**Background**

Growers of cherry tomatoes can't find enough pickers for the summer. They want a harvesting robot: an arm on a wheeled base that drives along the greenhouse paths, cuts whole trusses by the stalk and lays them in crates. We expect to build 60 a year.

**Goals**

- Cut stalks 3 to 8 mm thick, and hold a truss of up to 1 kg without touching the fruit.
- Reach stalks 0.8 to 1.4 m above the floor, up to 800 mm to either side of the machine's centre line, with the tool level.
- With the tool held still at any such stalk, let the middle of the arm move 250 mm aside, to get round stems and leaves.
- Carry a payload of 3 kg at the tool flange.
- Need no more than 10 s of motion per truss.
- Notice a touch anywhere along the arm, and let an attendant lead the arm by hand.
- Run 6 hours on a charge at an average of 350 W.
- Drive at 0.8 m/s.

**Constraints**

- Width at most 850 mm and length at most 1,700 mm over everything, with the arm drawn in.
- At most 200 kg loaded. One person must be able to push it aside when it has no power.
- Level concrete paths, uneven by up to 10 mm under the machine.
- Two of the growers' stacking crates, 480 x 350 x 138 mm, with 20 kg of load in all.
- Tool interface to ISO 9409-1-50-4-M6, as growers have other tools.
- The growers' chargers give 48 V and 20 A.
- Warm, humid air, spray water and plant sap. Surfaces that touch the stalk must be washable.
- People work on all sides: ISO 3691-4 for the vehicle, ISO 13850 for the emergency stops.
- Cost to build: at most 40,000 euros each.

## Design

Sizes are in mm.

**1. Reaching the highest stalk with a level tool**

The shoulder axis stands 861.5 above the floor. Upper arm and forearm measure 394 and 366, so the wrist reaches 760. From the wrist it is 250 to the flange and about 122 more to the middle of the cutter's mouth. The blade lies 17 below the tool's axis, so for a stalk at 1.4 m the wrist stands 556 above the shoulder, which leaves √(760² − 556²) = 518 sideways. With the level hand that makes 890, against the 800 asked.

**2. Getting the elbow out of the leaves**

A lifting mast with a sliding boom reaches the same stalks, but it can't go round a stem. A six-axis arm can, but once its tool is placed, its elbow has only a few fixed positions. I add a roll axis in the upper arm, which makes seven. At the farthest stalk, shoulder and wrist are 702 apart. The elbow can then swing on a circle of 146 radius, or 292 from side to side.

**3. Seven joints from three sizes**

Each joint has a hollow frameless motor, a strain wave gear, one crossed roller bearing and a spring-applied brake. A planetary gear with 5 arc minutes of play would let the blade wander 1.6 at full reach, from one joint alone.

| Joints | Motor x ratio x efficiency | Needed, stretched out level with 3 kg |
|---|---|---|
| J1, J2 | 1.25 x 160 x 0.65 = 130 N m | J2 about 106 N m |
| J3, J4 | 0.75 x 120 x 0.70 = 63 N m | J4 about 48 N m |
| J5 to J7 | 0.42 x 100 x 0.70 = 29 N m | (3 kg + 3.3 kg of hand, head and tool) x 9.81 x 0.25 m = 15.5 N m |

The needs of J2 and J4 are estimates still to be tested. J1 lifts nothing on a level floor, but its bearing takes J2's moment as tilt, so it shares that size. J3 carries J4's moment when the elbow is bent level. The brakes hold 1.4 x 160 = 224, 108 and 40 N m.

Finished joint units would put another maker's margin on seven of the dearest items. I buy gears, motors and bearings, and turn the housings. Three sizes keep the batches at 120 to 180 a year.

**4. Feeling a touch at the elbow**

A force sensor at the wrist wouldn't notice a stem against the upper arm. So each joint drives its link through an aluminium 7075 flange with four gauged spokes. A handle on the head, with a button at its end and an enabling key, lets the attendant lead the arm.

**5. Limbs that house joints and cables**

Each link is a hollow L in A356 aluminium with a wall of 4.5. In motion I allow 220 N m of tilt at the foot: J2's peak of 184 N m and a fifth more. That gives only 220,000 / (π x 55.75² x 4.5) = 5 MPa, so pouring sets the wall, not strength. Tubes with machined corners would need joints just where the cartridges sit. Dies for eight different castings would never pay at 60 a year, so I choose cored sand castings and mill only the faces that mate. Printed nylon caps close the hatches through which the cables are plugged in.

**6. Holding the stalk before it is cut**

A gripper beside a pair of shears needs a second motor at the arm's end. Here one gearmotor turns a cam that shuts two jaws. One carries a blade, the other an acetal anvil. Below them, two silicone pads pinch the stalk. One pad sits on a sprung finger that gives way while the jaws go on shutting. The finger's spring is fitted 4 short of its free length, at 8.4 N/mm: 34 N. The thinnest stalk is pinched with about 27 N. At a friction of 0.5 on each side that holds 27 N, against 10 N for a truss. The jaws part by about 17 at mid blade. When they are shut, the cam stands at dead centre, so the motor needn't hold them.

**7. Two cables that stay outside**

Power and bus pass through the hollow joints. The smallest has 9.5 clear, which three leads of 3.5 and the gauges' lead already use; two tool cables of 4 don't fit beside them. These run outside, under three saddles and a clamp, from spring reels under the deck. They can catch on leaves. That stays open: wherever they snag in trials between plants, they need a closer guide or a sleeve.

**8. Keeping a grip and staying upright**

Two driven wheels stand at mid length between four castors. Fixed wheels would lift off in a dip, so each swings on a bracket under two coil springs. Each spring gives 6.8 N/mm x 36 = 245 N; at the wheel, 2 x 245 x 150 / 220 = 334 N. The wheel rises 13 and drops 25.

With the arm stretched sideways, 178 kg resist tipping with 1,746 N x 0.221 m = 386 N m. The arm takes 106 of that and the wheel springs 148. About 132 N m remain, so the controller limits sideways moves at full stretch. That is too little if the power fails: J2's brake can then load the base with 224 N m, 118 more than the arm's weight, and the gear's friction or a person leaning on the arm soon uses up the 14 left. The base must grow wider, up to the 850 allowed: with the castors 45 farther out and 180 kg before loading, (1,766 − 2 x 334) N x 0.266 m = 292 N m would resist. More than 180 kg the limit doesn't allow, so there is no room for ballast, and what the wider frame adds must be saved elsewhere. Whether that is enough has to be worked out, with the gear's friction added to the brake and a person leaning on the arm.

The crates are stacked. End to end they would come within 150 of the arm's axis, close to the turning shoulder and the outer cables. To keep the same room round the arm, the machine would have to be 1,820 long. The price is that the arm fills only the upper one, and the attendant changes them over. The crate's foot ends 27 inside the hood's flanges, so a deck of 3 bends little.

**9. Power, stops and pushing**

A battery of 48 V and 65 Ah holds 3,120 Wh, or 8.9 h at 350 W. Two laser scanners at opposite corners scan 170 above the floor and see all four sides. Three stop buttons stand 650 high; the fourth faces up at the front, with its top at 615. A pull handle lifts both wheel brakes by cable, without power.

**Making**

- Foot, six links and head: sand cast in A356, milled, painted.
- Joint housings: turned in 6061. Motor shafts: 42CrMo4, ground. Hubs: C45, ground.
- Caps and cable saddles: sintered nylon powder.
- Frame: square steel tube 40 x 40 x 2, sawn, welded, powder coated.
- Panels, deck and case: laser cut sheet, bent where needed; no tools to pay for. Their edges are rounded before painting, as raw ones cut hands and hold paint badly.
- Cutter: milled 6061 body; jaws, cam and blade laser cut in stainless 420 and hardened.
- Seam bands: moulded rubber.
- Bought: gears, motors, bearings, brakes, encoders, battery, scanners, wheels, camera, computer.

**Assembly and service**

1. Build each joint as a cartridge on the bench, with its drive board, and run it in.
2. Weld and coat the frame; fit floor, wheels, battery, controls, platform and arm plate.
3. Bolt the foot onto its two dowels; add case, reels, hood, deck and panels.
4. From the foot outward: thread the next leads through a cartridge, plug it in, screw it in, add the torque sensor, fit the next link and stretch its rubber band over the screws.
5. Close the caps; fit flange, cutter, camera and outer cables.
6. Add the crates; calibrate.

A cartridge comes out whole, and its board is changed on the bench. The deck is parted on the arm's axis, so it lifts off with the arm in place.

**Check against the brief**

- Stalks of 3 to 8: they fit between the jaws. The cutting force, about 65 N rated and 110 N peak, is to be tested.
- Truss of 1 kg: met by the sums, 27 N against 10; grip on wet stalks to be tested. The cutter takes up 17 of stalk below the cut, so fruit that hangs closer would be touched; the growers must be asked how much is bare.
- Reach: met, 890 at the worst height. The elbow bends by 120° at most, so at 0.8 m stalks nearer than about 750 must be cut with the tool turned along the path.
- Elbow aside: met, 292 from one side to the other.
- Payload of 3 kg: met on estimated masses; to be tested. The largest gears are rated for 87 N m at 2,000 rpm, so constant work at full stretch shortens their life; how long they last in the picking cycle has to be worked out.
- Motion per truss: planned at 6.6 s; to be tested.
- Touch and hand guiding: sensors in all seven joints; sensitivity to be tested.
- Six hours: met with a new battery, 0.9 x 3,120 / 350 = 8.0 h. With a fifth lost, 0.8 x 0.9 x 3,120 Wh would last 6.4 h, which is too close on guessed losses; the battery maker's ageing data must confirm it. One of 50 Ah would be about 7 kg lighter, but would then last only 4.9 h.
- Speed: met, 2 turns a second x π x 160 = 1.0 m/s.
- Width and length: met, 760 and 1,470 over the scanner guards. The wider base may take the full 850.
- Mass: about 178 kg by the volumes of the pieces, not the 157 that the model still states, plus 20 kg of load. That is only 2 kg below the limit, and the cables may use them up; to be weighed. What the wider base, the castors' springs and the protection against water add must be saved elsewhere; where has to be worked out. Pushing should take about 70 N; to be tested.
- Uneven floor: missed. The driven wheels follow it, 13 up and 25 down. The castors are unsprung, so one may hang clear and the frame may rock; to be tested. A stiff frame can't follow 10 of unevenness, so they need springs; how far it then leans under the stretched arm has to be worked out. Each 1 of give at castors 266 out lowers the blade by 890 / 266 = 3.3, twice what I refuse in a gear, so whether the camera can correct it is to be tested. The base can't run on heating-pipe rails.
- Crates and flange: met. Even with their load spread over the whole foot, full crates bend the deck with only 108 N x (255 − 114) / (326 x 3² / 6) = 31 MPa, against about 190 at yield; the flange has four M6 on a circle of 50, a recess of 31.5 and a pin hole of 6.
- Charging: met by the sums. The chargers give 20 A for hours, and a fuse should carry only 75 % of its rating for so long: 20 / 0.75 = 27. One of 20 A would be too small, so fuse and socket are of 30 A, with leads of 2 x 4 mm². Hours at full current are to be tested.
- Spray: missed at the base, and at the head, where the cutter's motor and the camera have no rating against water. Both must be bought or cased to IP65; that costs some payload reserve, and the camera's bracket, only 2 from the motor, must make room. How much of each has to be worked out. Joints, caps and cable entries are sealed; to be tested. The base isn't: its panels have no gaskets, and the floor plate leaves gaps of 6 at both ends. Both need seals. Scanners, end switches, charging socket and the wheel brakes' pull handle have no rating in the model yet, and must be bought to IP65. Humid air can condense on the drive boards, which need a coating. The underside is open below the floor plate, so the wheel motors there are bought to IP65.
- Stalk contact: stainless steel, acetal, silicone and anodised aluminium, all washable.
- ISO 3691-4 and ISO 13850: scan height and button heights are chosen to suit, but ISO 3691-4 is missed as long as the machine can tip when the power fails; the full assessment is to be done. The blade has no guard yet, and the jaws open wide enough for a finger; how to protect hands has to be worked out.
- Cost: not costed; whether it stays within 40,000 euros has to be worked out before release. Sand castings, sheet metal, three joint sizes and our own cartridges serve it.
- Still weak: the reserve against tipping with the arm stretched sideways, which is too small if the power fails and rests on an estimated mass; the hold of screws in rivet nuts, a thin sliver on the hand cap, and motor pins on the small drive board that are hard to solder. The nuts' hold has to be tested in these sheets, the cap made thicker there, and the pins given more room.

The model that follows still lacks the wider base and the saving of weight that it needs, the castors' springs, the protection against water at head and base, and that of hands at the blade. All of them hold up its release.

design.py (build123d, millimetres) builds the pieces and their assembly, and ends with product, the parts list, where each made piece names the folder of its shop programs. Its other words: bodies: what moves as one, the first standing still; joins: how the copies of a body hold; joints: a tree, each at 0 in the pose drawn; couples: gears, screws, belts and cables; followers: pushed along until they touch; rolls: how it runs on the floor; springs: their two ends; cables: drawn only; order: each copy with the way it comes from, and how far; show: about six seconds of the product at work; along: threaded on before the wire is fixed; carries: the load of its use; yearly: how many are made in a year; spec: the ratings, loads, sizes and flows of such a product; drives: what moves each axis; tools: tool points with their payload. Part 1 of 4:

FILE: design.py
"""Tomato harvesting robot: a seven-axis torque-sensing arm with a truss cutter and a depth camera, on a wheeled base with two crates."""

from bisect import bisect
from collections import defaultdict, namedtuple
from functools import cache
from itertools import accumulate
from math import asin, atan, cos, degrees, dist, hypot, pi, radians, sin, tan

from build123d import *


# ---- Arm
FOOT_Z, SHOULDER_HEIGHT, UPPER_ARM, FOREARM, HAND = 520, 341.5, 394, 366, 250
POSE = (60.5, 51, -57, -97, 26, -21, 89)  # J1 to J7, from the upright arm
LIMITS = (170, 120, 170, 120, 170, 120, 360)  # of the arm by itself; within them the controller must keep it out of the base
SPEEDS = (180, 180, 180, 180, 225, 225, 225)

# A link lies with its barrel along Y from the seam at y = 0, and its limb along Z, whose axis is at y = offset.
# barrel: diameter; length: to the limb's seam; end, slant: the cap's top; cap, dome: its height and the run of its rounding;
# shoulder, blend: how widely the barrel rounds off and flows into the limb; inner, outer, half: the limb's two edges and its half width, as (z, size)
Link = namedtuple("Link", "barrel length offset end slant cap dome shoulder blend inner outer half")
SHOULDER_LINK = Link(116, 152, 18, 118, 8, 14, 20, 80, 34, ((36, 18), (134, -40)), ((20, 119), (95, 74), (130, 76)), ((-20, 38), (126, 58)))
UPPER_ARM_LINK = Link(116, 224, -18, 88, 8, 16, 26, 70, 22, ((45, 16), (140, -73)), ((-20, 56), (40, 74), (165, 37)), ((-20, 36), (150, 55)))
ELBOW_LINK = Link(110, UPPER_ARM - UPPER_ARM_LINK.length, 6, 122, 8, 14, 20, 80, 34, ((34, 21), (138, -49)), ((15, 116), (105, 61)), ((-20, 36), (138, 55)))
FOREARM_LINK = Link(110, 215, -6, 73, 4, 7, 12, 20, 26, ((39, 19), (124, -54)), ((-20, 52), (35, 72), (122, 42)), ((-20, 36), (135, 48)))
WRIST_LINK = Link(96, FOREARM - FOREARM_LINK.length, 6, 119, 6, 12, 20, 60, 30, ((26, 20), (126, -42)), ((10, 114), (92, 56), (130, 54)), ((-20, 32), (124, 48)))
HAND_LINK = Link(96, 187, -6, 63, 4, 13, 30, 24, 22, ((33, 19), (102, -54)), ((-20, 42), (28, 57), (105, 40), (160, 42)), ((-20, 32), (140, 48)))
LINKS = (SHOULDER_LINK, UPPER_ARM_LINK, ELBOW_LINK, FOREARM_LINK, WRIST_LINK, HAND_LINK)
WALL, CAP_WALL, CAP_FLANGE = 4.5, 2.5, 6
BLEND_FADE, HEEL, SECTION_SPANS, LINK_SPANS = 50, 8, 48, 140
HATCH_LAND, CAP_SCREW_LAND, GASKET_WIDTH, GASKET, GASKET_SEAT, CAP_SCREW_SEAT = 15.5, 12.5, 6, 2, 1.35, 4
CAP_POCKET_D, CAP_BOSS_D = 6.2, 10  # a boss shuts each screw's pocket off from the inside of the arm
FOOT_D, FOOT_FLANGE, FOOT_PCD, FOOT_FLARE = 160, 10, 140, 3
FOOT_SLOT_LENGTH, FOOT_SLOT_WIDTH = 8, 6.05  # one dowel locates the foot in a reamed hole, and the other clocks it in this radial slot
FOOT_HEIGHT = SHOULDER_HEIGHT - SHOULDER_LINK.length
HEAD_FRONT, HEAD_ROUND, HEAD_WALL, HEAD_BORE = 56, 8, 7, 60
HANDLE_ROOT, HANDLE_ANGLE, HANDLE_LENGTH, HANDLE_D, HANDLE_END_D, HANDLE_BLEND, BUTTON_BORE, BUTTON_DEPTH = (0, 47, 39), 39, 96, 31, 44, 4, 36, 10
THUMB_KEY_Z, THUMB_KEY_SEAT, THUMB_KEY_HOLE, THUMB_KEY_D = 76, 18.5, 16, 18  # the enabling key on the handle's side
FLANGE_FACE = HAND - HAND_LINK.length
FLANGE_D, FLANGE_PCD, FLANGE_RECESS, FLANGE_PIN = 63, 50, 31.5, 6  # ISO 9409-1-50-4-M6
FLANGE_RIM_D, FLANGE_RIM, FLANGE_RIM_PCD, TOOL_CLOCK = 80, 4, 72, 120
COLLAR_WIDTH = 8
OUTER_CABLE_D, CLIP_LENGTH, CLIP_RISE = 4, 20, 5
GUIDES = {"upper arm": (-165, 190), "forearm": (-44, 170), "hand": (-170, 135)}  # where the outer cables slide under saddles, as (angle, z) on a limb
CLAMP_ANGLE, CLAMP_Z = 270, 20  # where a saddle clamps them to the head, opposite the handle
SADDLE_POST, SADDLE_PITCH, SADDLE_HEIGHT, SADDLE_BAR, GUIDE_GAP, CLAMP_GAP = 20, 29, 8, 12, 4.8, 3.5
# Rubber plugs that seal and grip cables: the hole, the circle on which the cables stand, and their diameters
Gland = namedtuple("Gland", "hole pcd leads")
GLAND_GRIP = 0.2  # how far a rubber gland is squeezed by its hole, a side
TWIN_GLAND, HOOD_GLAND, CASE_GLAND = Gland(13, 5, (OUTER_CABLE_D,) * 2), Gland(28, 15, (4,) * 5), Gland(28, 15, (6, 4, 4, 4, 4, 3))

# ---- Joints, each along Z with its seam at z = 0 and its output above
SEAM, BAND, BAND_STRETCH = 4.5, 1.5, 0.01  # half the band's width, the depth of its groove, and how far its bore is under size
LIP, LIP_IN, LIP_ROOM, LIP_PRESS = 0.3, 1.7, 0.4, 0.35  # the band's lip: the flat at its tip, how far within the skin that runs once fitted, the gap that it spans, and how far it is pressed back
SLEEVE_END, SLEEVE_STOP, SLEEVE_RIB, SLEEVE_SCREW_Z, SLEEVE_RELIEF = -4, 6.5, 10.5, 0.8, 4.5
BAND_TOP = SEAM + SLEEVE_SCREW_Z  # the band's shoulder clears the screws' countersink
SLEEVE_SCREWS = {25: (35, 50, 65, 80, 95, 165), 20: (32, 52, 120, 140, 160), 17: (35, 80, 128)}
KEY_PIN, KEY_PIN_LENGTH, KEY_ANGLE, KEY_SLOT_TOP = 5, 10, 180, 3.6
SEAT, SEAT_RING, JOINT_FLANGE = -17, 9, 4
BALL_WIDTH, SEAL_WIDTH, CUP_BOSS, SENSOR_WEB, SPOKE, SLOT = 4, 4, 4, 7, 10, 8
BRAKE_SEAT, BRAKE_LENGTH, BRAKE_LUG, PILLAR, BOARD, BOARD_HOLE, CODE_RING = 5, 13, 2, 22, 1.6, 14, 3
CUP_NUT, CUP_DOWEL, HAUNCH = 6, 3, 3
TIE_SCREWS, TIE_POCKET_D, TIE_POCKET = 2, 6, 1.5  # they hold a cartridge's two housings together while it is out of its link
SPLINE_SCREWS, SHIM, WAVE_WASHER, WAVE_WASHER_FREE = 12, 0.1, 0.5, 1.5
FITTED_SHIM, PRELOAD = 0.2, 0.03  # each ring of a roller bearing has a shim, chosen from the measured stack, so that its clamp meets it before it seats: the outer one this far, the inner one by its joint's nip at most
SENSOR_BOSS = 5  # the larger torque sensors' hubs are this much thicker than their spokes, against the arm's tilting moment
REGISTER, SLIP, PILOT_FIT, PRESS, BEARING_FIT, GLUE = 0.08, 0.03, 0.01, 0.03, 0.01, 0.04  # play or interference, on the diameter
Gear = namedtuple("Gear", "size d width pcd screw pitch_d boss boss_pcd cup ratio efficiency rated average peak grams")
Roller = namedtuple("Roller", "bore d width grams")
Motor = namedtuple("Motor", "d gap_d bore overhang ball_bore ball_d brake_d ring_d pillar_pcd board_d")
Rating = namedtuple("Rating", "torque amps peak_amps brake")  # N m and A at the motor's shaft
MOTOR_70 = Motor(70, 51, 40, 5, 25, 32, 60, 34, 68, 76)
MOTOR_50 = Motor(50, 35, 26, 4, 17, 23, 42, 24, 56, 66)


class Joint:
    """One size of joint: its units, and the heights at which they stack."""

    def __init__(self, skin, screws, gear, roller, roller_top, motor, stack, rating, grams, tube, tube_bore, nose_seal, dowel, nip, boss):
        self.r, self.screws, self.gear, self.roller, self.roller_top = skin / 2, screws, gear, roller, roller_top
        self.motor, self.stack, self.rating, self.motor_grams, self.tube, self.tube_bore = motor, stack, rating, grams, tube, tube_bore
        self.pilot, self.nose, self.nose_seal, self.dowel, self.nip, self.boss = tube + 2, tube + 3, nose_seal, dowel, nip, boss
        self.sleeve_r, self.rim_r, self.rib_r = self.r - BAND, self.r - 5.5, self.r - 9.5
        self.flange_r, self.mount_r, self.spigot_r = self.r - 5, self.r - 9, self.r - 13
        self.roller_foot = roller_top - roller.width
        self.web = roller_top + 7
        self.top = self.web + SENSOR_WEB
        self.land_r, self.slot_r = roller.bore / 2 + 5, roller.d / 2 - 0.5
        self.boss_r, self.boss_top = self.slot_r - SLOT / 2 - 0.5, self.top + boss
        self.cup = self.roller_foot - 3.5
        self.pilot_end, self.nut_floor = self.cup - CUP_BOSS - CUP_NUT / 2, self.cup - CUP_BOSS - CUP_NUT
        self.gear_seat = self.cup - gear.cup - gear.width
        self.wall = self.gear_seat - SEAL_WIDTH - 1 - BALL_WIDTH
        self.stator = self.wall - 1 - motor.overhang
        self.rear = self.stator - stack - motor.overhang - 1
        self.brake = self.rear - BRAKE_SEAT
        self.code = self.brake - BRAKE_LENGTH - 0.5
        self.tube_end = self.code - 2 * CODE_RING - 1
        self.board = self.brake - BRAKE_LUG - PILLAR


SIZE_25 = Joint(116, 8, Gear(25, 85, 10, 75, 4, 63.5, 40, 30, 21.8, 160, 0.65, 87, 140, 229, (210, 84, 100)), Roller(50, 80, 13, (157, 113)), 18,
                MOTOR_70, 18, Rating(1.25, 12, 17, 1.4), (273, 112), tube=20, tube_bore=17, nose_seal=36, dowel=35, nip=0.03, boss=SENSOR_BOSS)
SIZE_20 = Joint(110, 8, Gear(20, 70, 7.5, 62, 3, 50.8, 32, 24, 21.3, 120, 0.7, 52, 64, 113, (130, 56, 60)), Roller(40, 65, 10, (93, 67)), 10,
                MOTOR_70, 10, Rating(0.75, 7.2, 13, 0.9), (180, 72), tube=16, tube_bore=13, nose_seal=28, dowel=32, nip=0.02, boss=SENSOR_BOSS)
SIZE_17 = Joint(96, 6, Gear(17, 60, 6.5, 54, 3, 43.2, 27.2, 19, 21.4, 100, 0.7, 24, 39, 54, (75, 30, 40)), Roller(30, 55, 10, (71, 49)), 10,
                MOTOR_50, 14, Rating(0.42, 4.4, 8.5, 0.4), (113, 49), tube=12, tube_bore=10, nose_seal=24, dowel=32, nip=0.01, boss=0)
JOINTS = (SIZE_25, SIZE_25, SIZE_20, SIZE_20, SIZE_17, SIZE_17, SIZE_17)
# A drive board has its chips on top, toward the brake. Its sockets all lie flat and open within its rim, so that a plugged cartridge passes its seat.
# Their mouths: radius and angle, the way that they face, and the lead's height over the board's underside
Socket = namedtuple("Socket", "r angle way z")
SOCKETS = {"power in": Socket(17.5, 203, 23, -3.7), "power out": Socket(17.5, 277, 97, -3.7), "bus in": Socket(24, 20, 200, -2.2), "bus out": Socket(24, 350, 170, -2.2),
           "gauges": Socket(12.5, 321, 141, -1.5), "motor": Socket(16, 132, 0, -3.7), "brake": Socket(28, 236, 150, BOARD + 2.2), "encoders": Socket(27, 324, 234, BOARD + 1.5)}
PEG_D, PEG_BACK, PEGS = 3, 4.6, {"power in": (0,), "power out": (0,), "motor": (-2.35, 2.35)}  # the pegs of the Micro-Fit 3.0 sockets, behind and beside their mouths
LEAD_ANGLE, LEAD_NOTCH, LEAD_NOTCH_R, MOTOR_LEAD = 42, 6, 29, 4  # the motor's lead comes round the board in a notch
# On the larger drives a heat bridge stands on the brake seat, and presses a soft pad on transistors and shunts
GAP_PAD, GAP_PAD_PRESS = 2.5, 0.2
BRIDGE_WIDTH, BRIDGE_TOE, BRIDGE_HEEL, BRIDGE_BACK, BRIDGE_LEG, BRIDGE_SCREW_X, BRIDGE_SCREW_Y = 24, 17, 32.5, 39.5, 20.5, 8, 36
BRIDGE_FACE, BRIDGE_STEP, BRIDGE_HEIGHT = MOTOR_70.brake_d / 2 + 1, BRAKE_LENGTH + 1, BRAKE_LUG + PILLAR - GAP_PAD + GAP_PAD_PRESS
GAUGE_SOCKET, GAUGE_SOCKET_IN, GAUGE_SOCKET_ANGLE = (7, 8, 4), 9, 45  # on the torque sensor's face, this far within the gauges
BRAKE_SEAT_TURN = -15
BOARD_CLOCKS = [BRAKE_SEAT_TURN + (0 if k % 2 else 120) for k in range(len(JOINTS))]  # brake seat, brake and board are turned so that the tall parts stand where the link has room

# ---- Cutter: Z ahead of the flange, Y up
ADAPTER_DISC, ADAPTER_BLOCK, ADAPTER_HALF, ADAPTER_TOP = 6, 26, 11, 24
BODY_TOP, BODY_ROOF, BODY_HALF, POCKET_HALF, BODY_REAR, POCKET_REAR, BODY_FRONT, BODY_COVER = -12, 6, 25, 18, 13, 30, 82, 2
CAM_Z, CAM_LONG, CAM_SHORT, CAM_PLAY, PIVOT_X, PIVOT_Z, PIVOT_D = 46, 20, 10, 0.2, 9, 72, 4
JAW, JAW_TIP, JAW_FACE, JAW_PLAY, SPRING_Z, SPRING_SEAT, JAW_SWING = 4, 140, 8.3, 0.1, 91, 6, 9.5
# Under the anvil a block carries one pad, a little proud of it. Under the blade a sprung finger carries the other, and gives way to the stalk while the jaws shut
FINGER, FINGER_BACK, FINGER_SWING, PAD, PAD_START, PAD_PROUD, PAD_GAP = 10, 10, 11, 2, 104, 0.5, 0.5
FINGER_SPRING_D, FINGER_WIRE, FINGER_TURNS, FINGER_SPRING_FREE, FINGER_SPRING, FINGER_SPRING_Z, SPRING_POCKET = 7, 1.2, 11, 27, 23, 103, 3
SPRING_BLOCK, SPRING_BLOCK_LENGTH, SPRING_BLOCK_PITCH = 9, 22, 14
BODY_POCKET = JAW + FINGER + 3 * JAW_PLAY
BLADE, BLADE_BACK, BLADE_TIP, BLADE_BEVEL, BLADE_SCREWS, BLADE_ADJUST, ANVIL = 1, 17, 145, 20, ((12.5, 110), (12.5, 124)), 1.2, 3
THROAT_HALF, THROAT_Z = 15, PAD_START + 1
SPRING_D, SPRING_WIRE, SPRING_FREE = 8, 0.9, 25
GEARMOTOR_D, GEARMOTOR_LENGTH, GEARMOTOR_PCD, GEARMOTOR_BOSS, GEARMOTOR_BOSS_HEIGHT, GEARMOTOR_SHAFT, GEARMOTOR_SHAFT_LENGTH, GEARMOTOR_FLATS = 28, 60, 22, 16, 2, 6, 18, 4
CAMERA, CAMERA_HOLES, CAMERA_TILT = (90, 25, 25), 45, 20
BRACKET, BRACKET_FOOT, BRACKET_BEND, BRACKET_HEAD, BRACKET_HALF, CAMERA_RISE = 4, 2, 46, 38, 29, 27

# ---- Base
BASE_HALF, BASE_FRONT, BASE_REAR = 330, -430, 850
BASE_MID, BASE_LENGTH = (BASE_FRONT + BASE_REAR) / 2, BASE_REAR - BASE_FRONT
TUBE, TUBE_WALL, PANEL, FLOOR, ARM_PLATE, ARM_PLATE_SIDE, CRUSH_SLEEVE_D = 40, 2, 2, 3, 12, 200, 15
CASTOR_HEIGHT, CASTOR_D, CASTOR_TRAIL, CASTOR_HOLES, CASTOR_PAD, CASTOR_PAD_SIDE = 128, 100, 38, (60, 80), 10, 130
FRAME_LOW, PLATFORM_TOP = CASTOR_HEIGHT + CASTOR_PAD, FOOT_Z - ARM_PLATE
FRAME_TOP, FLOOR_TOP = PLATFORM_TOP - PANEL, FRAME_LOW + TUBE + FLOOR
RAIL_X, RAIL_Y, RAIL_Z = BASE_HALF - PANEL - TUBE / 2, BASE_LENGTH / 2 - PANEL - TUBE / 2, (FRAME_TOP - FRAME_LOW - TUBE) / 2
FRAME_MID = (FRAME_LOW + FRAME_TOP) / 2
SIDE_SCREWS, TOP_SCREWS, END_SCREWS, ARM_BOLTS = (-570, -190, 190, 570), (-510, -170, 170, 510), (-270, 0, 220, 270), (85, 80)
WHEEL_D, WHEEL_WIDTH, WHEEL_X, WHEEL_SHAFT, DRIVE_PCD, DRIVE_PILOT, DRIVE_BRACKET, DRIVE_RAIL_Y = 160, 50, 255, 16, 52, 40, 5, 130
DRIVE_FACE = WHEEL_X - WHEEL_WIDTH / 2 - 5
SWING_X, SWING_Z, SWING_TOP, SWING_EAR, SWING_PLATE, SWING_PIN, SWING_PIN_LENGTH, SWING_BUSH_D, SWING_GAP = 35, 100, 120, 12, 8, 10, 10, 12, 1.5
COIL_X, COIL_D, COIL_WIRE, COIL_TURNS, COIL_FREE, GUIDE_D, GUIDE_STUB_D = 185, 28, 3.2, 10, 92, 20, 10  # two coils press each driven wheel down with 340 N, and with 180 N at the end of its droop
SWING_BUMP, SWING_DROOP, WASHER_D = 10, 18.5, 24  # travel at the guides' washers: the wheel rises 13 and drops 25
HOOD_HALF, HOOD_FRONT, HOOD_FLANGE, HOOD_FOOT, DECK, DECK_TOP, DECK_GAP, DECK_SEAL = 280, -125, 25, 45, 3, 698, 4, 5.6
HOOD_MID, HOOD_LENGTH, HOOD_HEIGHT = (HOOD_FRONT + BASE_REAR) / 2, BASE_REAR - HOOD_FRONT, DECK_TOP - DECK - PLATFORM_TOP
HOOD_SIDE_SCREWS, DECK_SCREWS, HOOD_END_SCREWS, HOOD_SCREW_IN = (-410, -140, 140, 410), (-425, -300, 0, 300, 425), (-55, 55), 12
CONSOLE_X, CONSOLE_WIDTH, CONSOLE_DEPTH, CONSOLE_TOP, BEZEL, PANE = 102, 484, 34, 717, 13, 3
CASE_X, CASE_Y, CASE_WIDTH, CASE_LENGTH, CASE_TOP, CASE_SHEET = -226, -270, 167, 284, 724, 2
GRIP_D, GRIP_SPAN, GRIP_HEIGHT, GRIP_BEND, GRIP_THREAD = 10, 150, 38, 15, 11
CRATE, CRATE_Y, CRATE_FOOT, CRATE_INSET, CRATE_WALL = (480, 350, 132), 615, 6, 12, 2.5
CRATE_ROWS, CRATE_SLOT, CRATE_SLOT_PITCH, CRATE_GROUP_PITCH = ((13, 14), (45, 22), (82, 24)), 5, 12, 72
FAN, FAN_DEPTH, FAN_HOLES, FAN_DOWN, GRILLE = 80, 25, 71.5, 52, 6
SWITCH_Z, STOP_Z, PANEL_HOLE = 425, 650, 22.3  # holes to IEC 60947-5-1; the stop buttons stand above the 600 of ISO 13850
SCANNER_X, SCANNER_AHEAD, SCANNER_Z = BASE_HALF + 5, 48, 106  # each scanner looks along one end and one side, 170 above the floor (ISO 3691-4)
GUARD, GUARD_X, GUARD_WIDTH, GUARD_HEIGHT, GUARD_REACH = 3, 293, 174, 116, 95
ARM_WAY, CASE_WAY, TOOL_WAY, HOOD_WAY, DRIVE_WAY, GROMMET_HOLE = (0, 0), (CASE_X, -160), (22, 88), (-180, 770), (0, BASE_MID - 62), 28
REEL_D, REEL_DRUM_D, REEL_WIDTH, REEL_AXLE, REEL_MOUTH, REEL_PITCH, REEL_HOLES = 130, 110, 40, 70, 110, 56, 50  # the outer cables' reels, under the deck
REEL_SPOTS = [(TOOL_WAY[0] + side * REEL_PITCH / 2, TOOL_WAY[1] + REEL_DRUM_D / 2) for side in (-1, 1)]
WHEEL_RELEASE, BOWDEN_WAY, BOWDEN_HOLE, BOWDEN_LUG_Z, BRAKE_LEVER_Z = (100, -340), (155, 50), 12, -125, -165  # a handle lifts both wheel brakes by two Bowden cables
DUCT_X, DUCT_Y, DUCT, DUCT_LENGTH, DUCT_SCREWS = -235, 110, 40, 700, (-320, 30, 320)

# ---- Screws: coarse pitch, clearance hole, key; heads as (diameter, height)
PITCH = {2: 0.4, 3: 0.5, 4: 0.7, 5: 0.8, 6: 1, 8: 1.25}
CLEAR = {2: 2.4, 3: 3.4, 4: 4.5, 5: 5.5, 6: 6.6, 8: 9}
KEY = {2: 1.5, 3: 2, 4: 2.5, 5: 3, 6: 4, 8: 6}
HEADS = {"ISO4762": {2: (3.8, 2), 3: (5.5, 3), 4: (7, 4), 5: (8.5, 5), 6: (10, 6), 8: (13, 8)}, "ISO7380": {3: (5.7, 1.65), 4: (7.6, 2.2), 5: (9.5, 2.75), 6: (10.5, 3.3)}, "ISO10642": {3: (6.72, 1.86)}}
RIVET_NUT_D, RIVET_NUT_HEAD, RIVET_NUT, RIVET_NUT_THREAD = 6, 6.9, 10.5, 4.5  # M4, for every thread in sheet or tube; its head lies flush
SINK = 0.15  # a countersunk head lies this far under its face
SINK_D = HEADS["ISO10642"][3][0] + 2 * SINK

UP, DOWN = (Align.CENTER, Align.CENTER, Align.MIN), (Align.CENTER, Align.CENTER, Align.MAX)
OVER = Rot(180, 0, 0)
SIDES = (1, -1)


# ==== Features that many pieces share

def corners(profile):
    """A turned section's corners (r, z), with a chamfer wherever a third number gives one."""
    points = []
    for before, (r, z, *edge), after in zip(profile[-1:] + profile, profile, profile[1:] + profile[:1]):
        ends = [(other, edge[0] / dist((r, z), other[:2])) for other in (before, after)] if edge else [(before, 0)]
        points += [(r + (other[0] - r) * share, z + (other[1] - z) * share) for other, share in ends]
    return points


def turned(profile, place=Location(), mode=Mode.ADD):
    """Revolves a section about the Z axis of a place."""
    with BuildSketch(Plane(place * Plane.XZ.location)) as section:
        with BuildLine():
            Polyline(corners(profile), close=True)
        make_face()
    return revolve(section.sketch, place.z_axis, mode=mode)


def ring(bore, d, low, high, edge=0.3):
    return [(bore / 2, low, edge), (d / 2, low, edge), (d / 2, high, edge), (bore / 2, high, edge)] if edge else [(bore / 2, low), (d / 2, low), (d / 2, high), (bore / 2, high)]


def circle(r, count, z=0, start=0):
    return [Rot(0, 0, start + 360 * k / count) * Pos(r, 0, z) for k in range(count)]


def under(places):
    return [place * OVER for place in places]


def grid(xs, ys, z=0):
    return [Pos(x, y, z) for x in xs for y in ys]


def both(size):
    return (-size, size)


# Holes run down from their places. kind: drilled, reamed, flat (with a flat floor), sunk (countersunk), tapped (through) or blind (tapped)
Holes = namedtuple("Holes", "places kind d depth")


def drill(patterns):
    for places, kind, d, depth in patterns:
        with Locations(*[place * Pos(0, 0, 0.2) for place in places]):
            if kind == "sunk":
                Cone(1, SINK_D / 2 + 0.2, SINK_D / 2 - 0.8, align=DOWN, mode=Mode.SUBTRACT)
            Cylinder(d / 2, depth + 0.2, align=DOWN, mode=Mode.SUBTRACT)
            if kind == "blind":
                Cylinder((d - PITCH[d]) / 2, depth + 2 * PITCH[d], align=DOWN, mode=Mode.SUBTRACT)


def turned_piece(profile, holes=()):
    with BuildPart() as piece:
        turned(profile)
        drill(holes)
    return piece.part


# ==== The links' skin

def eased(line, z):
    """Size and slope at z of a line that runs in S-curves from each of its points (z, size) to the next."""
    k = min(max(bisect([point[0] for point in line], z), 1), len(line) - 1)
    (z0, a), (z1, b) = line[k - 1], line[k]
    turn = pi * min(max((z - z0) / (z1 - z0), 0), 1)
    return a + (b - a) * (1 - cos(turn)) / 2, (b - a) * sin(turn) * pi / 2 / (z1 - z0)


def blended(a, b, width):
    """The lesser of two distances, with the corner between them rounded over width."""
    return min(a, b) - max(width - abs(a - b), 0) ** 3 / (6 * width ** 2)


def off_skin(link, x, y, z):
    """How far a point lies outside a link's skin: its barrel about Y, blended into its limb along Z, and closed beyond the cap."""
    (inner, inner_slope), (outer, outer_slope), (half, half_slope) = (eased(line, z) for line in (link.inner, link.outer, link.half))
    deep = (outer - inner) / 2
    u, v = x / half, (y - inner) / deep - 1
    size = hypot(u, v) or 1e-9
    lean = u * u * half_slope / half + v * (outer_slope * (1 + v) + inner_slope * (1 - v)) / (2 * deep)
    limb = max((size - 1) * size / (hypot(u / half, v / deep, lean) or 1e-11), link.half[0][0] - z)
    fade = min(max((y - SEAM) / BLEND_FADE, 0), 1)
    skin = blended(hypot(x, z) - link.barrel / 2, limb, 3 + link.blend * fade * (2 - fade))
    beyond = (y - link.end) * cos(radians(link.slant)) - z * sin(radians(link.slant)) - HEEL
    return -blended(-skin, -beyond, link.shoulder)


def crossing(link, start, way, depth):
    """Where a line from a point inside the link comes within depth of its skin."""
    point = start
    for _ in range(80):
        step = min(-off_skin(link, *point) - depth, 12)
        point = [p + 0.8 * step * w for p, w in zip(point, way)]
        if abs(step) < 1e-4:
            break
    return point


def spaced(points, shares, steps=None):
    """The places on a line through the points at these shares of its length."""
    run = [0, *accumulate(steps or map(dist, points, points[1:]))]
    spots = [(min(bisect(run, share * run[-1]), len(run) - 1) - 1, share * run[-1]) for share in shares]
    return [[a + (b - a) * (s - run[k]) / (run[k + 1] - run[k]) for a, b in zip(points[k], points[k + 1])] for k, s in spots]


def evenly(spans):
    return [k / spans for k in range(spans + 1)]


def half_outline(link, a, b, depth):
    """Points round one side of a link, on the plane along X through the points a and b of its side view."""
    middle, rays = [(p + q) / 2 for p, q in zip(a, b)], []
    for share in evenly(48)[1:-1]:
        way = (sin(pi * share) * link.barrel / 2, *((p - m) * cos(pi * share) for p, m in zip(a[1:], middle[1:])))
        rays.append(crossing(link, middle, [w / hypot(*way) for w in way], depth))
    return spaced([a, *rays, b], evenly(SECTION_SPANS))


def lofted(rows):
    """The smooth solid through these half sections and their mirror images, flat at both ends."""
    side = Face.make_surface_from_array_of_points(rows, tol=0.15, min_deg=3, max_deg=3)
    rims = [side.edges().sort_by_distance(row[len(row) // 2])[0] for row in (rows[0], rows[-1])]
    return Solid(Shell([side, side.mirror(Plane.YZ), *(Face(Wire([rim, rim.mirror(Plane.YZ)])) for rim in rims)])).fix()


@cache
def skin(link, depth=0):
    """A link's outer body, or with a depth its room: one loft through sections that fan from the barrel's seam round to the limb's."""
    pit, last, inner, outer = link.barrel / 2 + 1.5, link.length - SEAM, [], []
    for share in evenly(120):
        turn, z = min(2 * share, 1) * pi / 2, pit + max(2 * share - 1, 0) * (last - pit)
        way = (0, sin(turn), -cos(turn))
        start = (0, SEAM + 24 * way[1], z + 24 * way[2])
        outer.append(crossing(link, start, way, depth))
        inner.append(crossing(link, start, [-w for w in way], depth))
    shares = evenly(LINK_SPANS)
    ends = zip(spaced(outer, shares), spaced(inner, [0.03 * t + 0.97 * t ** 4 * (3 - 2 * t) for t in shares]))
    return lofted([half_outline(link, a, b, depth) for a, b in ends])


def cap_plane(link):
    """The face on which a link's cap sits; its Z points outward."""
    out = Vector(0, cos(radians(link.slant)), -sin(radians(link.slant)))
    return Plane((0, link.end - link.cap / out.Y, 0), (1, 0, 0), out)


def cap_outline(link, height, depth):
    plane = cap_plane(link).offset(height)
    ends = [crossing(link, tuple(plane.origin), tuple(plane.y_dir * side), depth) for side in (1, -1)]
    return [Vector(*point) for point in half_outline(link, *ends, depth)]


@cache
def crown(link, depth=0):
    """A cap's outer body, or with a depth its room: the link's skin carried on, and rounded over to a flat top."""
    plane, high, arcs = cap_plane(link), link.cap - depth, []
    for rim, under in zip(cap_outline(link, 0, depth), cap_outline(link, -1, depth)):
        start, knee = under if depth else rim, rim + (rim - under) * high
        end = knee + (plane.origin + plane.z_dir * high - knee).normalized() * (link.dome - depth)
        arcs.append([start * (1 - t) ** 2 + knee * 2 * t * (1 - t) + end * t * t for t in evenly(12)])
    return lofted(list(zip(*arcs)))


# ==== Castings and covers of the arm

def link_ends(link):
    """The joint that drives a link, with the place of its sleeve, and the joint that the link holds, with the place of its seat."""
    k, limb = LINKS.index(link), (0, link.offset, link.length)
    if k % 2:
        return JOINTS[k], Plane((0, 0, 0), (0, 0, 1), (0, 1, 0)).location, JOINTS[k + 1], Plane(limb, (0, 1, 0), (0, 0, 1)).location
    return JOINTS[k], Plane(limb, (0, 1, 0), (0, 0, -1)).location, JOINTS[k + 1], Plane((0, 0, 0), (0, 0, 1), (0, -1, 0)).location


def disc(r, low, high):
    return [(0, low), (r, low), (r, high), (0, high)]


def sleeve_bore(j):
    return [(0, SLEEVE_END), (j.rim_r + 0.4, SLEEVE_END), (j.rim_r, SLEEVE_END + 0.4), (j.rim_r, SLEEVE_STOP), (j.rib_r, SLEEVE_STOP), (j.rib_r, SLEEVE_RIB + 1), (0, SLEEVE_RIB + 1)]


def seat_bore(j):
    low = SEAT - SEAT_RING - 1
    return [(0, low), (j.spigot_r, low), (j.spigot_r, SEAT - 0.4), (j.spigot_r + 0.4, SEAT), (j.flange_r + 0.3, SEAT), (j.flange_r + 0.3, 0), (0, 0)]


def radial(j, r):
    """The sleeve's screws leave gaps toward the links' necks, for the driver."""
    return [Rot(0, 0, angle) * Pos(r, 0, SLEEVE_SCREW_Z) * Rot(0, 90, 0) for half in SLEEVE_SCREWS[j.gear.size] for angle in both(half)]


def key_spot(r):
    return Rot(0, 0, KEY_ANGLE) * Pos(r, 0, SLEEVE_SCREW_Z) * Rot(0, 90, 0)


def key_slot(j, place):
    """Takes the pin in the torque sensor's rim, which clocks the link and shares the torque with the screws."""
    with Locations(place * Rot(0, 0, KEY_ANGLE) * Pos(j.rim_r - 1, 0, SLEEVE_END)):
        Box(j.r - j.rim_r, KEY_PIN + SLIP, KEY_SLOT_TOP - SLEEVE_END, align=(Align.MIN, Align.CENTER, Align.MIN), mode=Mode.SUBTRACT)


def sleeve_holes(j, place):
    return [Holes([place * spot for spot in radial(j, j.sleeve_r)], "sunk", CLEAR[3], 4.5)]


def seat_holes(j, place):
    return [Holes([place * spot for spot in circle(j.mount_r, j.screws, SEAT, 180 / j.screws)], "tapped", 4, SEAT_RING + 0.1)]


def hatch_r(link):
    return link.barrel / 2 - HATCH_LAND


def cap_screws(link, z=0):
    return circle(link.barrel / 2 - CAP_SCREW_LAND, 3, z, 30)


def hatch_holes(link):
    return [Holes([cap_plane(link).location * spot for spot in cap_screws(link)], "blind", 3, CAP_FLANGE + 1.2)]


def saddle_screws(x):
    return [Pos(x, y) * Rot(0, 90, 0) for y in both(SADDLE_PITCH / 2)]


def saddle_holes(r, place):
    return [Holes([place * spot for spot in saddle_screws(r - 1)], "tapped", 3, WALL + 3)]


def guide_spot(link, angle, z):
    return Pos(0, link.offset, z) * Rot(0, 0, angle)


def limb_holes(link):
    """For the saddle on a limb that guides the outer cables."""
    spot = GUIDES.get(ARM_BODIES[LINKS.index(link) + 1])
    return saddle_holes(link_ends(link)[2].r, guide_spot(link, *spot)) if spot else []


@cache
def link_room(link):
    """The cored room of a link, which leaves the sleeve's stop rib, the seat ring and the cap's flange standing."""
    driver, sleeve, held, seat = link_ends(link)
    room = skin(link, WALL)
    with BuildPart() as core:
        add(room)
        split(bisect_by=cap_plane(link).offset(-CAP_FLANGE), keep=Keep.BOTTOM)
        turned(disc(driver.r - 2, 0, SLEEVE_RIB), sleeve, Mode.SUBTRACT)
        turned(disc(held.r - 2, SEAT - SEAT_RING, 0), seat, Mode.SUBTRACT)
    return core.part


def make_link(link):
    driver, sleeve, held, seat = link_ends(link)
    body, room = skin(link), link_room(link)
    with BuildPart() as casting:
        add(body)
        split(bisect_by=cap_plane(link), keep=Keep.BOTTOM)
        turned(disc(driver.r + SLEEVE_RELIEF, -60, BAND_TOP + 0.05), sleeve, Mode.SUBTRACT)
        turned(disc(driver.sleeve_r, SLEEVE_END, SLEEVE_STOP), sleeve)
        add(room, mode=Mode.SUBTRACT)
        turned(sleeve_bore(driver), sleeve, Mode.SUBTRACT)
        turned(seat_bore(held), seat, Mode.SUBTRACT)
        turned(disc(hatch_r(link), -CAP_FLANGE - 0.5, 1), cap_plane(link).location, Mode.SUBTRACT)
        if link is HAND_LINK:
            turned(ring(2 * held.sleeve_r, 2 * held.r + 4, -SEAM - COLLAR_WIDTH, 0, 0), seat, Mode.SUBTRACT)
        key_slot(driver, sleeve)
        drill(sleeve_holes(driver, sleeve) + seat_holes(held, seat) + hatch_holes(link) + limb_holes(link))
    return casting.part


def make_cap(link):
    outer, inner = (cap_plane(link).to_local_coords(crown(link, depth)) for depth in (0, CAP_WALL))
    with BuildPart() as hollow:
        add(inner)
        Cylinder(hatch_r(link), 4 * link.cap, mode=Mode.INTERSECT)
        with Locations(*cap_screws(link)):
            Cylinder(CAP_BOSS_D / 2, 4 * link.cap, mode=Mode.SUBTRACT)
    with BuildPart() as cap:
        add(outer)
        add(hollow.part, mode=Mode.SUBTRACT)
        Cylinder(hatch_r(link) + GASKET_WIDTH + 0.3, 2 * GASKET_SEAT, mode=Mode.SUBTRACT)
        with Locations(*cap_screws(link, CAP_SCREW_SEAT)):
            Cylinder(CAP_POCKET_D / 2, link.cap, align=UP, mode=Mode.SUBTRACT)
            Hole(CLEAR[3] / 2)
    return cap.part


def make_cap_gasket(link):
    with BuildPart() as gasket:
        with BuildSketch():
            Circle(hatch_r(link) + GASKET_WIDTH)
            Circle(hatch_r(link), mode=Mode.SUBTRACT)
            with Locations(*cap_screws(link)):
                Circle(1.6, mode=Mode.SUBTRACT)
        extrude(amount=GASKET)
    return gasket.part


FOOT_SEAT = Pos(0, 0, FOOT_HEIGHT)
FOOT_OUTSIDE = [(FOOT_D / 2, 0), (FOOT_D / 2, FOOT_FLANGE), (SIZE_25.r + FOOT_FLARE, FOOT_FLANGE), (SIZE_25.r + FOOT_FLARE, FOOT_FLANGE + 6), (SIZE_25.r, 70), (SIZE_25.r, FOOT_HEIGHT - SEAM)]
FOOT_ROOM = [(0, 0), (SIZE_25.r - WALL, 0), (SIZE_25.r - WALL, FOOT_HEIGHT + SEAT - SEAT_RING, 1.5), (0, FOOT_HEIGHT + SEAT - SEAT_RING)]
FOOT_HOLES = [Holes(under(circle(FOOT_PCD / 2, 4, 0, 45)), "drilled", CLEAR[8], FOOT_FLANGE), Holes(under(circle(FOOT_PCD / 2, 1)), "reamed", 6.02, FOOT_FLANGE)]
FOOT_SLOT = Pos(-FOOT_PCD / 2, 0)


def make_foot():
    with BuildPart() as foot:
        turned([(0, 0), *FOOT_OUTSIDE, (0, FOOT_HEIGHT - SEAM)])
        turned(FOOT_ROOM, mode=Mode.SUBTRACT)
        turned(seat_bore(SIZE_25), FOOT_SEAT, Mode.SUBTRACT)
        with BuildSketch(FOOT_SLOT):
            SlotOverall(FOOT_SLOT_LENGTH, FOOT_SLOT_WIDTH)
        extrude(amount=FOOT_FLANGE, mode=Mode.SUBTRACT)
        drill(FOOT_HOLES + seat_holes(SIZE_25, FOOT_SEAT))
    return foot.part


HANDLE = Pos(HANDLE_ROOT) * Rot(HANDLE_ANGLE - 180, 0, 0)
HEAD_SLEEVE = Rot(0, 0, 90)
HANDLE_END = HANDLE * Pos(0, 0, HANDLE_LENGTH)
HEAD_HOLES = [Holes(circle(FLANGE_RIM_PCD / 2, 6, HEAD_FRONT), "tapped", 3, HEAD_WALL + 0.1)]
THUMB_KEY = Pos((HANDLE * Pos(-THUMB_KEY_SEAT, 0, THUMB_KEY_Z)).position) * Rot(0, -90, 0)
THUMB_KEY_HOLES = [Holes([THUMB_KEY * Pos(0, 0, WALL)], "flat", THUMB_KEY_D + 0.5, WALL), Holes([THUMB_KEY], "drilled", THUMB_KEY_HOLE, 2 * WALL)]
CLAMP = Rot(0, 0, CLAMP_ANGLE) * Pos(0, 0, CLAMP_Z)


def head_body(wall=0):
    """The head with its guiding handle, or with a wall their room."""
    with BuildPart() as body:
        turned(disc(SIZE_17.r - wall, SLEEVE_RIB if wall else SEAM, HEAD_FRONT - HEAD_WALL * bool(wall)))
        fillet(body.edges().sort_by(Axis.Z)[-1], HEAD_ROUND - wall)
        with BuildSketch(Plane(HANDLE * Rot(0, 0, 90) * Plane.XZ.location)):
            with BuildLine():
                root, end = HANDLE_D / 2 - wall, HANDLE_END_D / 2 - 1.2 * wall
                Polyline((0, -root), (0, HANDLE_LENGTH), (end, HANDLE_LENGTH), (root, 0))
                RadiusArc((root, 0), (0, -root), root)
            make_face()
        revolve(axis=HANDLE.z_axis)
        if not wall:
            fillet(body.edges().filter_by(GeomType.BSPLINE), HANDLE_BLEND)
    return body.part


def make_head():
    body, room = head_body(), head_body(WALL)
    with BuildPart() as head:
        add(body)
        turned(disc(SIZE_17.r + SLEEVE_RELIEF, -60, BAND_TOP + 0.05), mode=Mode.SUBTRACT)
        turned(disc(SIZE_17.sleeve_r, SLEEVE_END, SLEEVE_STOP))
        add(room, mode=Mode.SUBTRACT)
        turned(sleeve_bore(SIZE_17), mode=Mode.SUBTRACT)
        turned(disc(BUTTON_BORE / 2, -BUTTON_DEPTH, 1), HANDLE_END, Mode.SUBTRACT)
        turned(disc(HEAD_BORE / 2, HEAD_FRONT - HEAD_WALL - 1, HEAD_FRONT), mode=Mode.SUBTRACT)
        key_slot(SIZE_17, HEAD_SLEEVE)
        drill(sleeve_holes(SIZE_17, HEAD_SLEEVE) + HEAD_HOLES + THUMB_KEY_HOLES + saddle_holes(SIZE_17.r, CLAMP))
    return head.part


def make_guiding_button():
    return turned_piece([(0, 1 - BUTTON_DEPTH), (BUTTON_BORE / 2 - 0.05, 1 - BUTTON_DEPTH, 0.5), (BUTTON_BORE / 2 - 0.05, 0), (HANDLE_END_D / 2, 0), (HANDLE_END_D / 2, 3, 1), (15, 3), (14, 2.4), (0, 2.4)])


def make_enabling_key():
    shank, r = THUMB_KEY_HOLE / 2 - 0.05, THUMB_KEY_D / 2
    return turned_piece([(0, -8), (shank, -8, 0.5), (shank, 0), (r, 0), (r, 3.5, 0.8), (0, 3.5)])


TOOL_FLANGE = [(0, HEAD_FRONT - 4), ((HEAD_BORE - SLIP) / 2, HEAD_FRONT - 4, 0.5), ((HEAD_BORE - SLIP) / 2, HEAD_FRONT), (FLANGE_RIM_D / 2, HEAD_FRONT), (FLANGE_RIM_D / 2, HEAD_FRONT + FLANGE_RIM, 0.3),
               (FLANGE_D / 2, HEAD_FRONT + FLANGE_RIM), (FLANGE_D / 2, FLANGE_FACE, 0.5), (FLANGE_RECESS / 2, FLANGE_FACE, 0.5), (FLANGE_RECESS / 2, FLANGE_FACE - 6), (0, FLANGE_FACE - 6)]
TOOL_FLANGE_HOLES = [Holes(circle(FLANGE_RIM_PCD / 2, 6, HEAD_FRONT + FLANGE_RIM), "sunk", CLEAR[3], FLANGE_RIM), Holes(circle(FLANGE_PCD / 2, 4, FLANGE_FACE, 45), "tapped", 6, 11),
                     Holes(circle(FLANGE_PCD / 2, 1, FLANGE_FACE), "reamed", FLANGE_PIN, 11)]


def make_tool_flange():
    return turned_piece(TOOL_FLANGE, TOOL_FLANGE_HOLES)


WRIST_COLLAR = ring(2 * SIZE_17.sleeve_r + 0.1, 2 * SIZE_17.r, -SEAM - COLLAR_WIDTH, -SEAM)


def make_wrist_collar():
    return turned_piece(WRIST_COLLAR)


def make_cable_saddle(r, clamps=False):
    """Bridges the two outer cables on a limb of this radius. Its posts keep their bends to three diameters; they slide under a rounded bar, and a flat one clamps them."""
    with BuildPart() as saddle:
        with BuildSketch(Plane.XZ):
            with Locations((r + CLAMP_GAP, 0)):
                Rectangle(SADDLE_HEIGHT - CLAMP_GAP, SADDLE_BAR, align=(Align.MIN, Align.CENTER))
            if not clamps:
                with Locations((r + GUIDE_GAP + SADDLE_POST / 2, 0)):
                    Circle(SADDLE_POST / 2, mode=Mode.INTERSECT)
        extrude(amount=SADDLE_PITCH / 2, both=True)
        with Locations(*saddle_screws(r + SADDLE_HEIGHT)):
            Cylinder(SADDLE_POST / 2, 2 * SADDLE_HEIGHT, align=DOWN)
            Hole(CLEAR[3] / 2)
        Cylinder(r + 0.05, 2 * SADDLE_POST, mode=Mode.SUBTRACT)
        Cylinder(r + SADDLE_HEIGHT + 3, 2 * SADDLE_POST, mode=Mode.INTERSECT)
    return saddle.part


def make_cable_clip():
    """Holds the two outer cables on the camera's bracket."""
    with BuildPart() as clip:
        with BuildSketch():
            with Locations((3, 0)):
                RectangleRounded(12, 18, 2)
            Rectangle(4, 18, align=(Align.MAX, Align.CENTER), mode=Mode.SUBTRACT)
            with Locations((CLIP_RISE, 0)):
                SlotOverall(2 * OUTER_CABLE_D + 0.2, OUTER_CABLE_D, 90, mode=Mode.SUBTRACT)
                Rectangle(CLIP_RISE, OUTER_CABLE_D - 1, align=(Align.MIN, Align.CENTER), mode=Mode.SUBTRACT)
        extrude(amount=CLIP_LENGTH / 2, both=True)
    return clip.part


def seam_band_profile(j):
    """As it is moulded: the whole section lies as far within its fitted place as the sleeve stretches it."""
    tip, flat = -SEAM - LIP_PRESS, j.r - LIP_IN
    fitted = [(j.sleeve_r, BAND_TOP), (j.sleeve_r, SLEEVE_END), (flat - LIP, tip), (flat, tip), (j.r, LIP_ROOM - SEAM), (j.r, BAND_TOP, 0.3)]
    return [(r - j.sleeve_r * BAND_STRETCH, *rest) for r, *rest in fitted]


def make_seam_band(j):
    """Covers the sleeve's screws. Its lip runs in silicone grease on the milled face of the link before it: it seals the seam, and holds the band against its shoulder."""
    return turned_piece(seam_band_profile(j))


# ==== Made pieces of a joint

def motor_housing_profile(j):
    m, face = j.motor, SEAT + JOINT_FLANGE
    spigot, lip = j.spigot_r - REGISTER / 2, m.ball_d / 2 - 1
    step = [(spigot, j.wall - 2, 0.5), (m.d / 2 + 6.5, j.wall - 2)] if spigot > m.d / 2 + 8 else [(spigot, j.wall), (m.d / 2 + 6.5, j.wall - 2)]
    return [(m.d / 2, j.rear, 0.4), (m.d / 2 + 6.5, j.rear, 0.3), *step[::-1], (spigot, SEAT), (j.flange_r, SEAT, 0.3), (j.flange_r, face, 0.3),
            (j.gear.d / 2 + 1.5, face, 0.3), (j.gear.d / 2 + 1.5, face - 2), (j.gear.d / 2 + 0.01, face - 2, 0.3), (j.gear.d / 2 + 0.01, j.gear_seat),
            (m.ball_d / 2, j.gear_seat, 0.3), (m.ball_d / 2, j.gear_seat - SEAL_WIDTH), (lip, j.gear_seat - SEAL_WIDTH), (lip, j.wall + BALL_WIDTH),
            (m.ball_d / 2, j.wall + BALL_WIDTH), (m.ball_d / 2, j.wall, 0.3), (m.d / 2 - 1.2, j.wall), (m.d / 2 - 1.2, j.stator), (m.d / 2, j.stator)]


def mount_holes(j, z):
    return Holes(circle(j.mount_r, j.screws, z, 180 / j.screws), "drilled", CLEAR[4], JOINT_FLANGE)


def tie_screws(j, z):
    return circle(j.mount_r, TIE_SCREWS, z)


def gear_screw_length(j):
    return 4 * j.gear.screw


def motor_housing_holes(j):
    thread = gear_screw_length(j) - j.gear.width + 1.6 * PITCH[j.gear.screw]
    return [mount_holes(j, SEAT + JOINT_FLANGE), Holes(tie_screws(j, SEAT + JOINT_FLANGE), "tapped", 3, JOINT_FLANGE), Holes(circle(j.gear.pcd / 2, SPLINE_SCREWS, j.gear_seat), "blind", j.gear.screw, thread),
            Holes(under(circle(j.motor.d / 2 + 3.25, 3, j.rear, BRAKE_SEAT_TURN)), "blind", 3, 6)]


def make_motor_housing(j):
    return turned_piece(motor_housing_profile(j), motor_housing_holes(j))


def bearing_housing_profile(j):
    r, low, seal = j.roller.d / 2, SEAT + JOINT_FLANGE, j.roller_top + 1.5
    return [(r, low, HAUNCH + 0.2), (j.flange_r, low, 0.3), (j.flange_r, low + JOINT_FLANGE, 0.3), (r + 3.5, low + JOINT_FLANGE, HAUNCH / 2), (r + 3.5, seal + SEAL_WIDTH, 0.5),
            (r - 2.5, seal + SEAL_WIDTH, 0.4), (r - 2.5, seal), (r - 4, seal), (r - 4, j.roller_top), (r, j.roller_top)]

def bearing_housing_holes(j):
    face = SEAT + JOINT_FLANGE
    through = [mount_holes(j, face), Holes(tie_screws(j, face), "drilled", CLEAR[3], JOINT_FLANGE)]
    return [*(holes._replace(places=under(holes.places)) for holes in through), Holes(tie_screws(j, face + JOINT_FLANGE), "flat", TIE_POCKET_D, TIE_POCKET)]


def make_bearing_housing(j):
    return turned_piece(bearing_housing_profile(j), bearing_housing_holes(j))


def clamp_ring_profile(j):
    r, pilot, face, top = (j.roller.d - SLIP) / 2, (j.gear.d + 3 - SLIP) / 2, SEAT + JOINT_FLANGE, j.roller_foot + PRELOAD - FITTED_SHIM
    return [(j.roller.d / 2 - 4, face - 2, 0.3), (pilot, face - 2, 0.4), (pilot, face - 0.1), (r, face - 0.1, HAUNCH), (r, top, 0.5), (j.roller.d / 2 - 4, top, 0.3)]


def make_clamp_ring(j):
    """Centres the two housings on each other, and clamps the roller bearing's outer ring as their flanges are drawn together."""
    return turned_piece(clamp_ring_profile(j))


def make_fitted_shim(j, outer):
    d = j.roller.d if outer else 2 * j.land_r
    return turned_piece(ring(d - 8 if outer else j.roller.bore + 0.2, d - 0.2, 0, FITTED_SHIM, 0))


def cup_dowel(j, z):
    return circle(j.gear.boss_pcd / 2, 1, z, 180 / j.screws)


def cup_holes(j, z, depth, kind="drilled"):
    """For the cup's screws, and for the dowel that lines up nut, cup, spacer, shims and sensor with the hub."""
    return [Holes(circle(j.gear.boss_pcd / 2, j.screws, z), kind, j.gear.screw if kind == "tapped" else CLEAR[j.gear.screw], depth), Holes(cup_dowel(j, z), "drilled", CUP_DOWEL + 0.1, depth)]


def output_hub_profile(j, stock=0):
    """Its pilot centres the cup. stock: what is left on pilot and bearing seat, which are ground in one chucking."""
    r, pilot, tube = (j.roller.bore + BEARING_FIT) / 2 + stock, (j.pilot - PILOT_FIT) / 2 + stock, (j.tube + GLUE) / 2
    low, shoulder, top = j.roller_foot + SHIM, j.roller_top - j.nip + FITTED_SHIM, j.web + 1.5 - SHIM
    return [(tube, j.pilot_end, 0.2), (pilot, j.pilot_end, 0.3), (pilot, low), (r, low, 0.5), (r, shoulder), (j.land_r, shoulder, 0.3), (j.land_r, top, 0.6),
            (j.tube_bore / 2, top, 0.5), (j.tube_bore / 2, j.roller_top), (tube, j.roller_top)]


def output_hub_holes(j):
    screws, dowel = cup_holes(j, j.web + 1.5 - SHIM, j.web + 1.5 - j.roller_foot)
    return [screws, dowel._replace(kind="reamed", d=CUP_DOWEL)]


def make_output_hub(j):
    return turned_piece(output_hub_profile(j), output_hub_holes(j))


def cup_spacer_profile(j):
    bore, low = j.pilot / 2 + 0.05, j.cup + SHIM
    return [(bore, low, 0.3), (j.gear.boss / 2, low, 0.3), (j.gear.boss / 2, j.cup + 1), (j.land_r, j.cup + 1), (j.land_r, j.roller_foot, 0.3), (bore, j.roller_foot, 0.3)]


def cup_spacer_holes(j):
    return cup_holes(j, j.roller_foot, j.roller_foot - j.cup)


def make_cup_spacer(j):
    """Clamps the roller bearing's inner ring to the hub, and keeps the cup's floor free."""
    return turned_piece(cup_spacer_profile(j), cup_spacer_holes(j))


def cup_screw_length(j):
    return 5 * round((j.boss_top - j.cup + CUP_BOSS + 1.3 * j.gear.screw) / 5)


def cup_nut_profile(j):
    """Its skirt holds the seal that runs on the motor shaft's nose, and keeps the gear's grease out of the shaft's bore."""
    bore, seal, top, low = (j.pilot + SLIP) / 2, j.nose_seal / 2, j.cup - CUP_BOSS, j.nut_floor - SEAL_WIDTH
    return [(bore, j.nut_floor, 0.3), (seal, j.nut_floor), (seal, low, 0.4), (seal + 2, low, 0.3), (seal + 2, top, 0.3), (bore, top, 0.3)]


def cup_nut_holes(j):
    return cup_holes(j, j.cup - CUP_BOSS, CUP_NUT, "tapped")


def make_cup_nut(j):
    return turned_piece(cup_nut_profile(j), cup_nut_holes(j))


def torque_sensor_profile(j):
    rim, inside, bore = j.rim_r - SLIP / 2, j.roller.d / 2 + 4.5, j.tube_bore / 2
    boss = [(j.boss_r, j.top, 0.3), (j.boss_r, j.boss_top, 0.3)] if j.boss else []
    return [(bore, j.web + 1.5, 0.3), (j.land_r + SLIP / 2, j.web + 1.5), (j.land_r + SLIP / 2, j.web, 0.3), (inside, j.web), (inside, SLEEVE_STOP - 3), (j.rim_r - 5, SLEEVE_STOP - 3),
            (j.rim_r - 5, SLEEVE_END, 0.3), (rim, SLEEVE_END, 0.3), (rim, SLEEVE_STOP, 0.6), (inside + 3, SLEEVE_STOP), (inside + 3, j.top, 1.5), *boss, (bore, j.boss_top, 0.5)]


def torque_sensor_holes(j):
    return [*cup_holes(j, j.boss_top, SENSOR_WEB + j.boss - 1.5), Holes(radial(j, j.rim_r), "tapped", 3, 5.2), Holes([key_spot(j.rim_r)], "reamed", KEY_PIN, 5.2)]


def sensor_slots(j):
    """The angles between which the four slots run; the spokes stand between them."""
    spoke = degrees(asin((SPOKE + SLOT) / 2 / j.slot_r))
    return [(start + spoke, start + 90 - spoke) for start in range(0, 360, 90)]


def make_torque_sensor(j):
    with BuildPart() as sensor:
        turned(torque_sensor_profile(j))
        with BuildSketch(Plane.XY.offset(j.top)):
            for start, end in sensor_slots(j):
                SlotArc(Edge.make_circle(j.slot_r, start_angle=start, end_angle=end), SLOT)
        extrude(amount=-SENSOR_WEB, mode=Mode.SUBTRACT)
        drill(torque_sensor_holes(j))
    return sensor.part


def motor_shaft_profile(j, stock=0):
    """stock: what is left on the journals, the two seats and the nose for grinding."""
    m, front, nose = j.motor, j.gear_seat + j.gear.width, j.nose / 2 + stock
    bore, end, journal, collar, rotor = (j.tube + 1) / 2, (m.ball_bore - 1 + PRESS) / 2 + stock, (m.ball_bore + BEARING_FIT) / 2 + stock, m.ball_bore / 2 + 1, (m.bore - GLUE) / 2
    return [(bore, j.code - CODE_RING, 0.3), (end, j.code - CODE_RING, 0.3), (end, j.brake + 0.1), (journal, j.brake + 0.1, 0.2), (journal, j.brake + BALL_WIDTH), (collar, j.brake + BALL_WIDTH), (collar, j.stator - j.stack - 2),
            (rotor, j.stator - j.stack - 2, 0.5), (rotor, j.stator + 2), (rotor + 1.5, j.stator + 2), (rotor + 1.5, j.wall - 1), (collar, j.wall - 1), (collar, j.wall - WAVE_WASHER), (journal, j.wall - WAVE_WASHER),
            (journal, j.gear_seat + 0.5, 0.2), (end, j.gear_seat + 0.5), (end, front, 0.3), (nose, front), (nose, j.nut_floor - 1, 0.4), (bore, j.nut_floor - 1, 0.2)]


def make_motor_shaft(j):
    return turned_piece(motor_shaft_profile(j))


def lead_r(m):
    """Where the motor's leads pass the brake."""
    return (m.brake_d + MOTOR_LEAD) / 2


def brake_seat_profile(m):
    """The rear bearing locates the motor's shaft against the gear's thrust, either way: the brake clamps its outer ring on the lip, and the brake's hub its inner ring on the shaft's collar."""
    spigot, lip, floor = (m.d - SLIP) / 2, m.ball_d / 2 - 1, BALL_WIDTH - PRELOAD - BRAKE_SEAT
    return [(m.ball_d / 2, -BRAKE_SEAT, 0.3), (m.d / 2 + 6.5, -BRAKE_SEAT, 0.3), (m.d / 2 + 6.5, 0, 0.3), (spigot, 0), (spigot, 2, 0.3), (m.d / 2 - 1.3, 2), (m.d / 2 - 1.3, 0),
            (lip, 0), (lip, floor), (m.ball_d / 2, floor)]


def brake_seat_holes(m):
    return [Holes(under(circle(m.d / 2 + 3.25, 3, -BRAKE_SEAT)), "drilled", CLEAR[3], BRAKE_SEAT), Holes(under(circle(m.pillar_pcd / 2, 3, -BRAKE_SEAT, 60)), "tapped", 3, BRAKE_SEAT + 2),
            Holes(under(circle(lead_r(m), 1, -BRAKE_SEAT, LEAD_ANGLE)), "drilled", MOTOR_LEAD + 0.5, BRAKE_SEAT + 2),
            *[Holes(under(bridge_screws(-BRAKE_SEAT)), "tapped", 3, BRAKE_SEAT)] * (m is MOTOR_70)]


def make_brake_seat(m):
    return turned_piece(brake_seat_profile(m), brake_seat_holes(m))


def bridge_screws(z):
    return grid(both(BRIDGE_SCREW_X), [BRIDGE_SCREW_Y], z)


BRIDGE_HOLES = [Holes(bridge_screws(0), "drilled", CLEAR[3], BRIDGE_LEG)]


def bridge_outline():
    with BuildSketch() as outline:
        with Locations((0, BRIDGE_TOE)):
            RectangleRounded(BRIDGE_WIDTH, BRIDGE_BACK - BRIDGE_TOE, 1, align=(Align.CENTER, Align.MIN))
    return outline.sketch


def make_heat_bridge():
    """Leads the power stage's heat round the brake into the housings and the link. With its pad it has 2.7 K/W, so that at 12 A and 7 W the board runs 19 K over the housing."""
    outline = bridge_outline()
    with BuildPart() as bridge:
        extrude(outline, -BRIDGE_HEIGHT)
        with BuildSketch(Plane.YZ):
            with Locations((BRIDGE_FACE, -BRIDGE_STEP)):
                Rectangle(BRIDGE_FACE, BRIDGE_HEIGHT, align=(Align.MAX, Align.MIN))
            with Locations((BRIDGE_HEEL, -BRIDGE_LEG)):
                Rectangle(BRIDGE_FACE, BRIDGE_HEIGHT, align=(Align.MIN, Align.MAX))
        extrude(amount=BRIDGE_WIDTH, both=True, mode=Mode.SUBTRACT)
        drill(BRIDGE_HOLES)
    return bridge.part


def make_gap_pad():
    with BuildPart() as pad:
        with Locations((0, (BRIDGE_TOE + BRIDGE_HEEL) / 2, 0)):
            Box(BRIDGE_WIDTH - 2, BRIDGE_HEEL - BRIDGE_TOE, GAP_PAD, align=DOWN)
    return pad.part


def make_cable_tube(j):
    return turned_piece(ring(j.tube_bore, j.tube, j.tube_end, j.roller_top, 0))


def make_cable_bush(j):
    return turned_piece(ring(j.tube_bore - 0.5, j.tube_bore - GLUE, j.tube_end - 0.5, j.boss_top + 0.5, 0))


def board_holes(m):
    return circle(m.pillar_pcd / 2, 3, 0, 60)


def socket_place(name):
    r, angle, way, _ = SOCKETS[name]
    return Rot(0, 0, angle) * Pos(r, 0) * Rot(0, 0, way - angle)
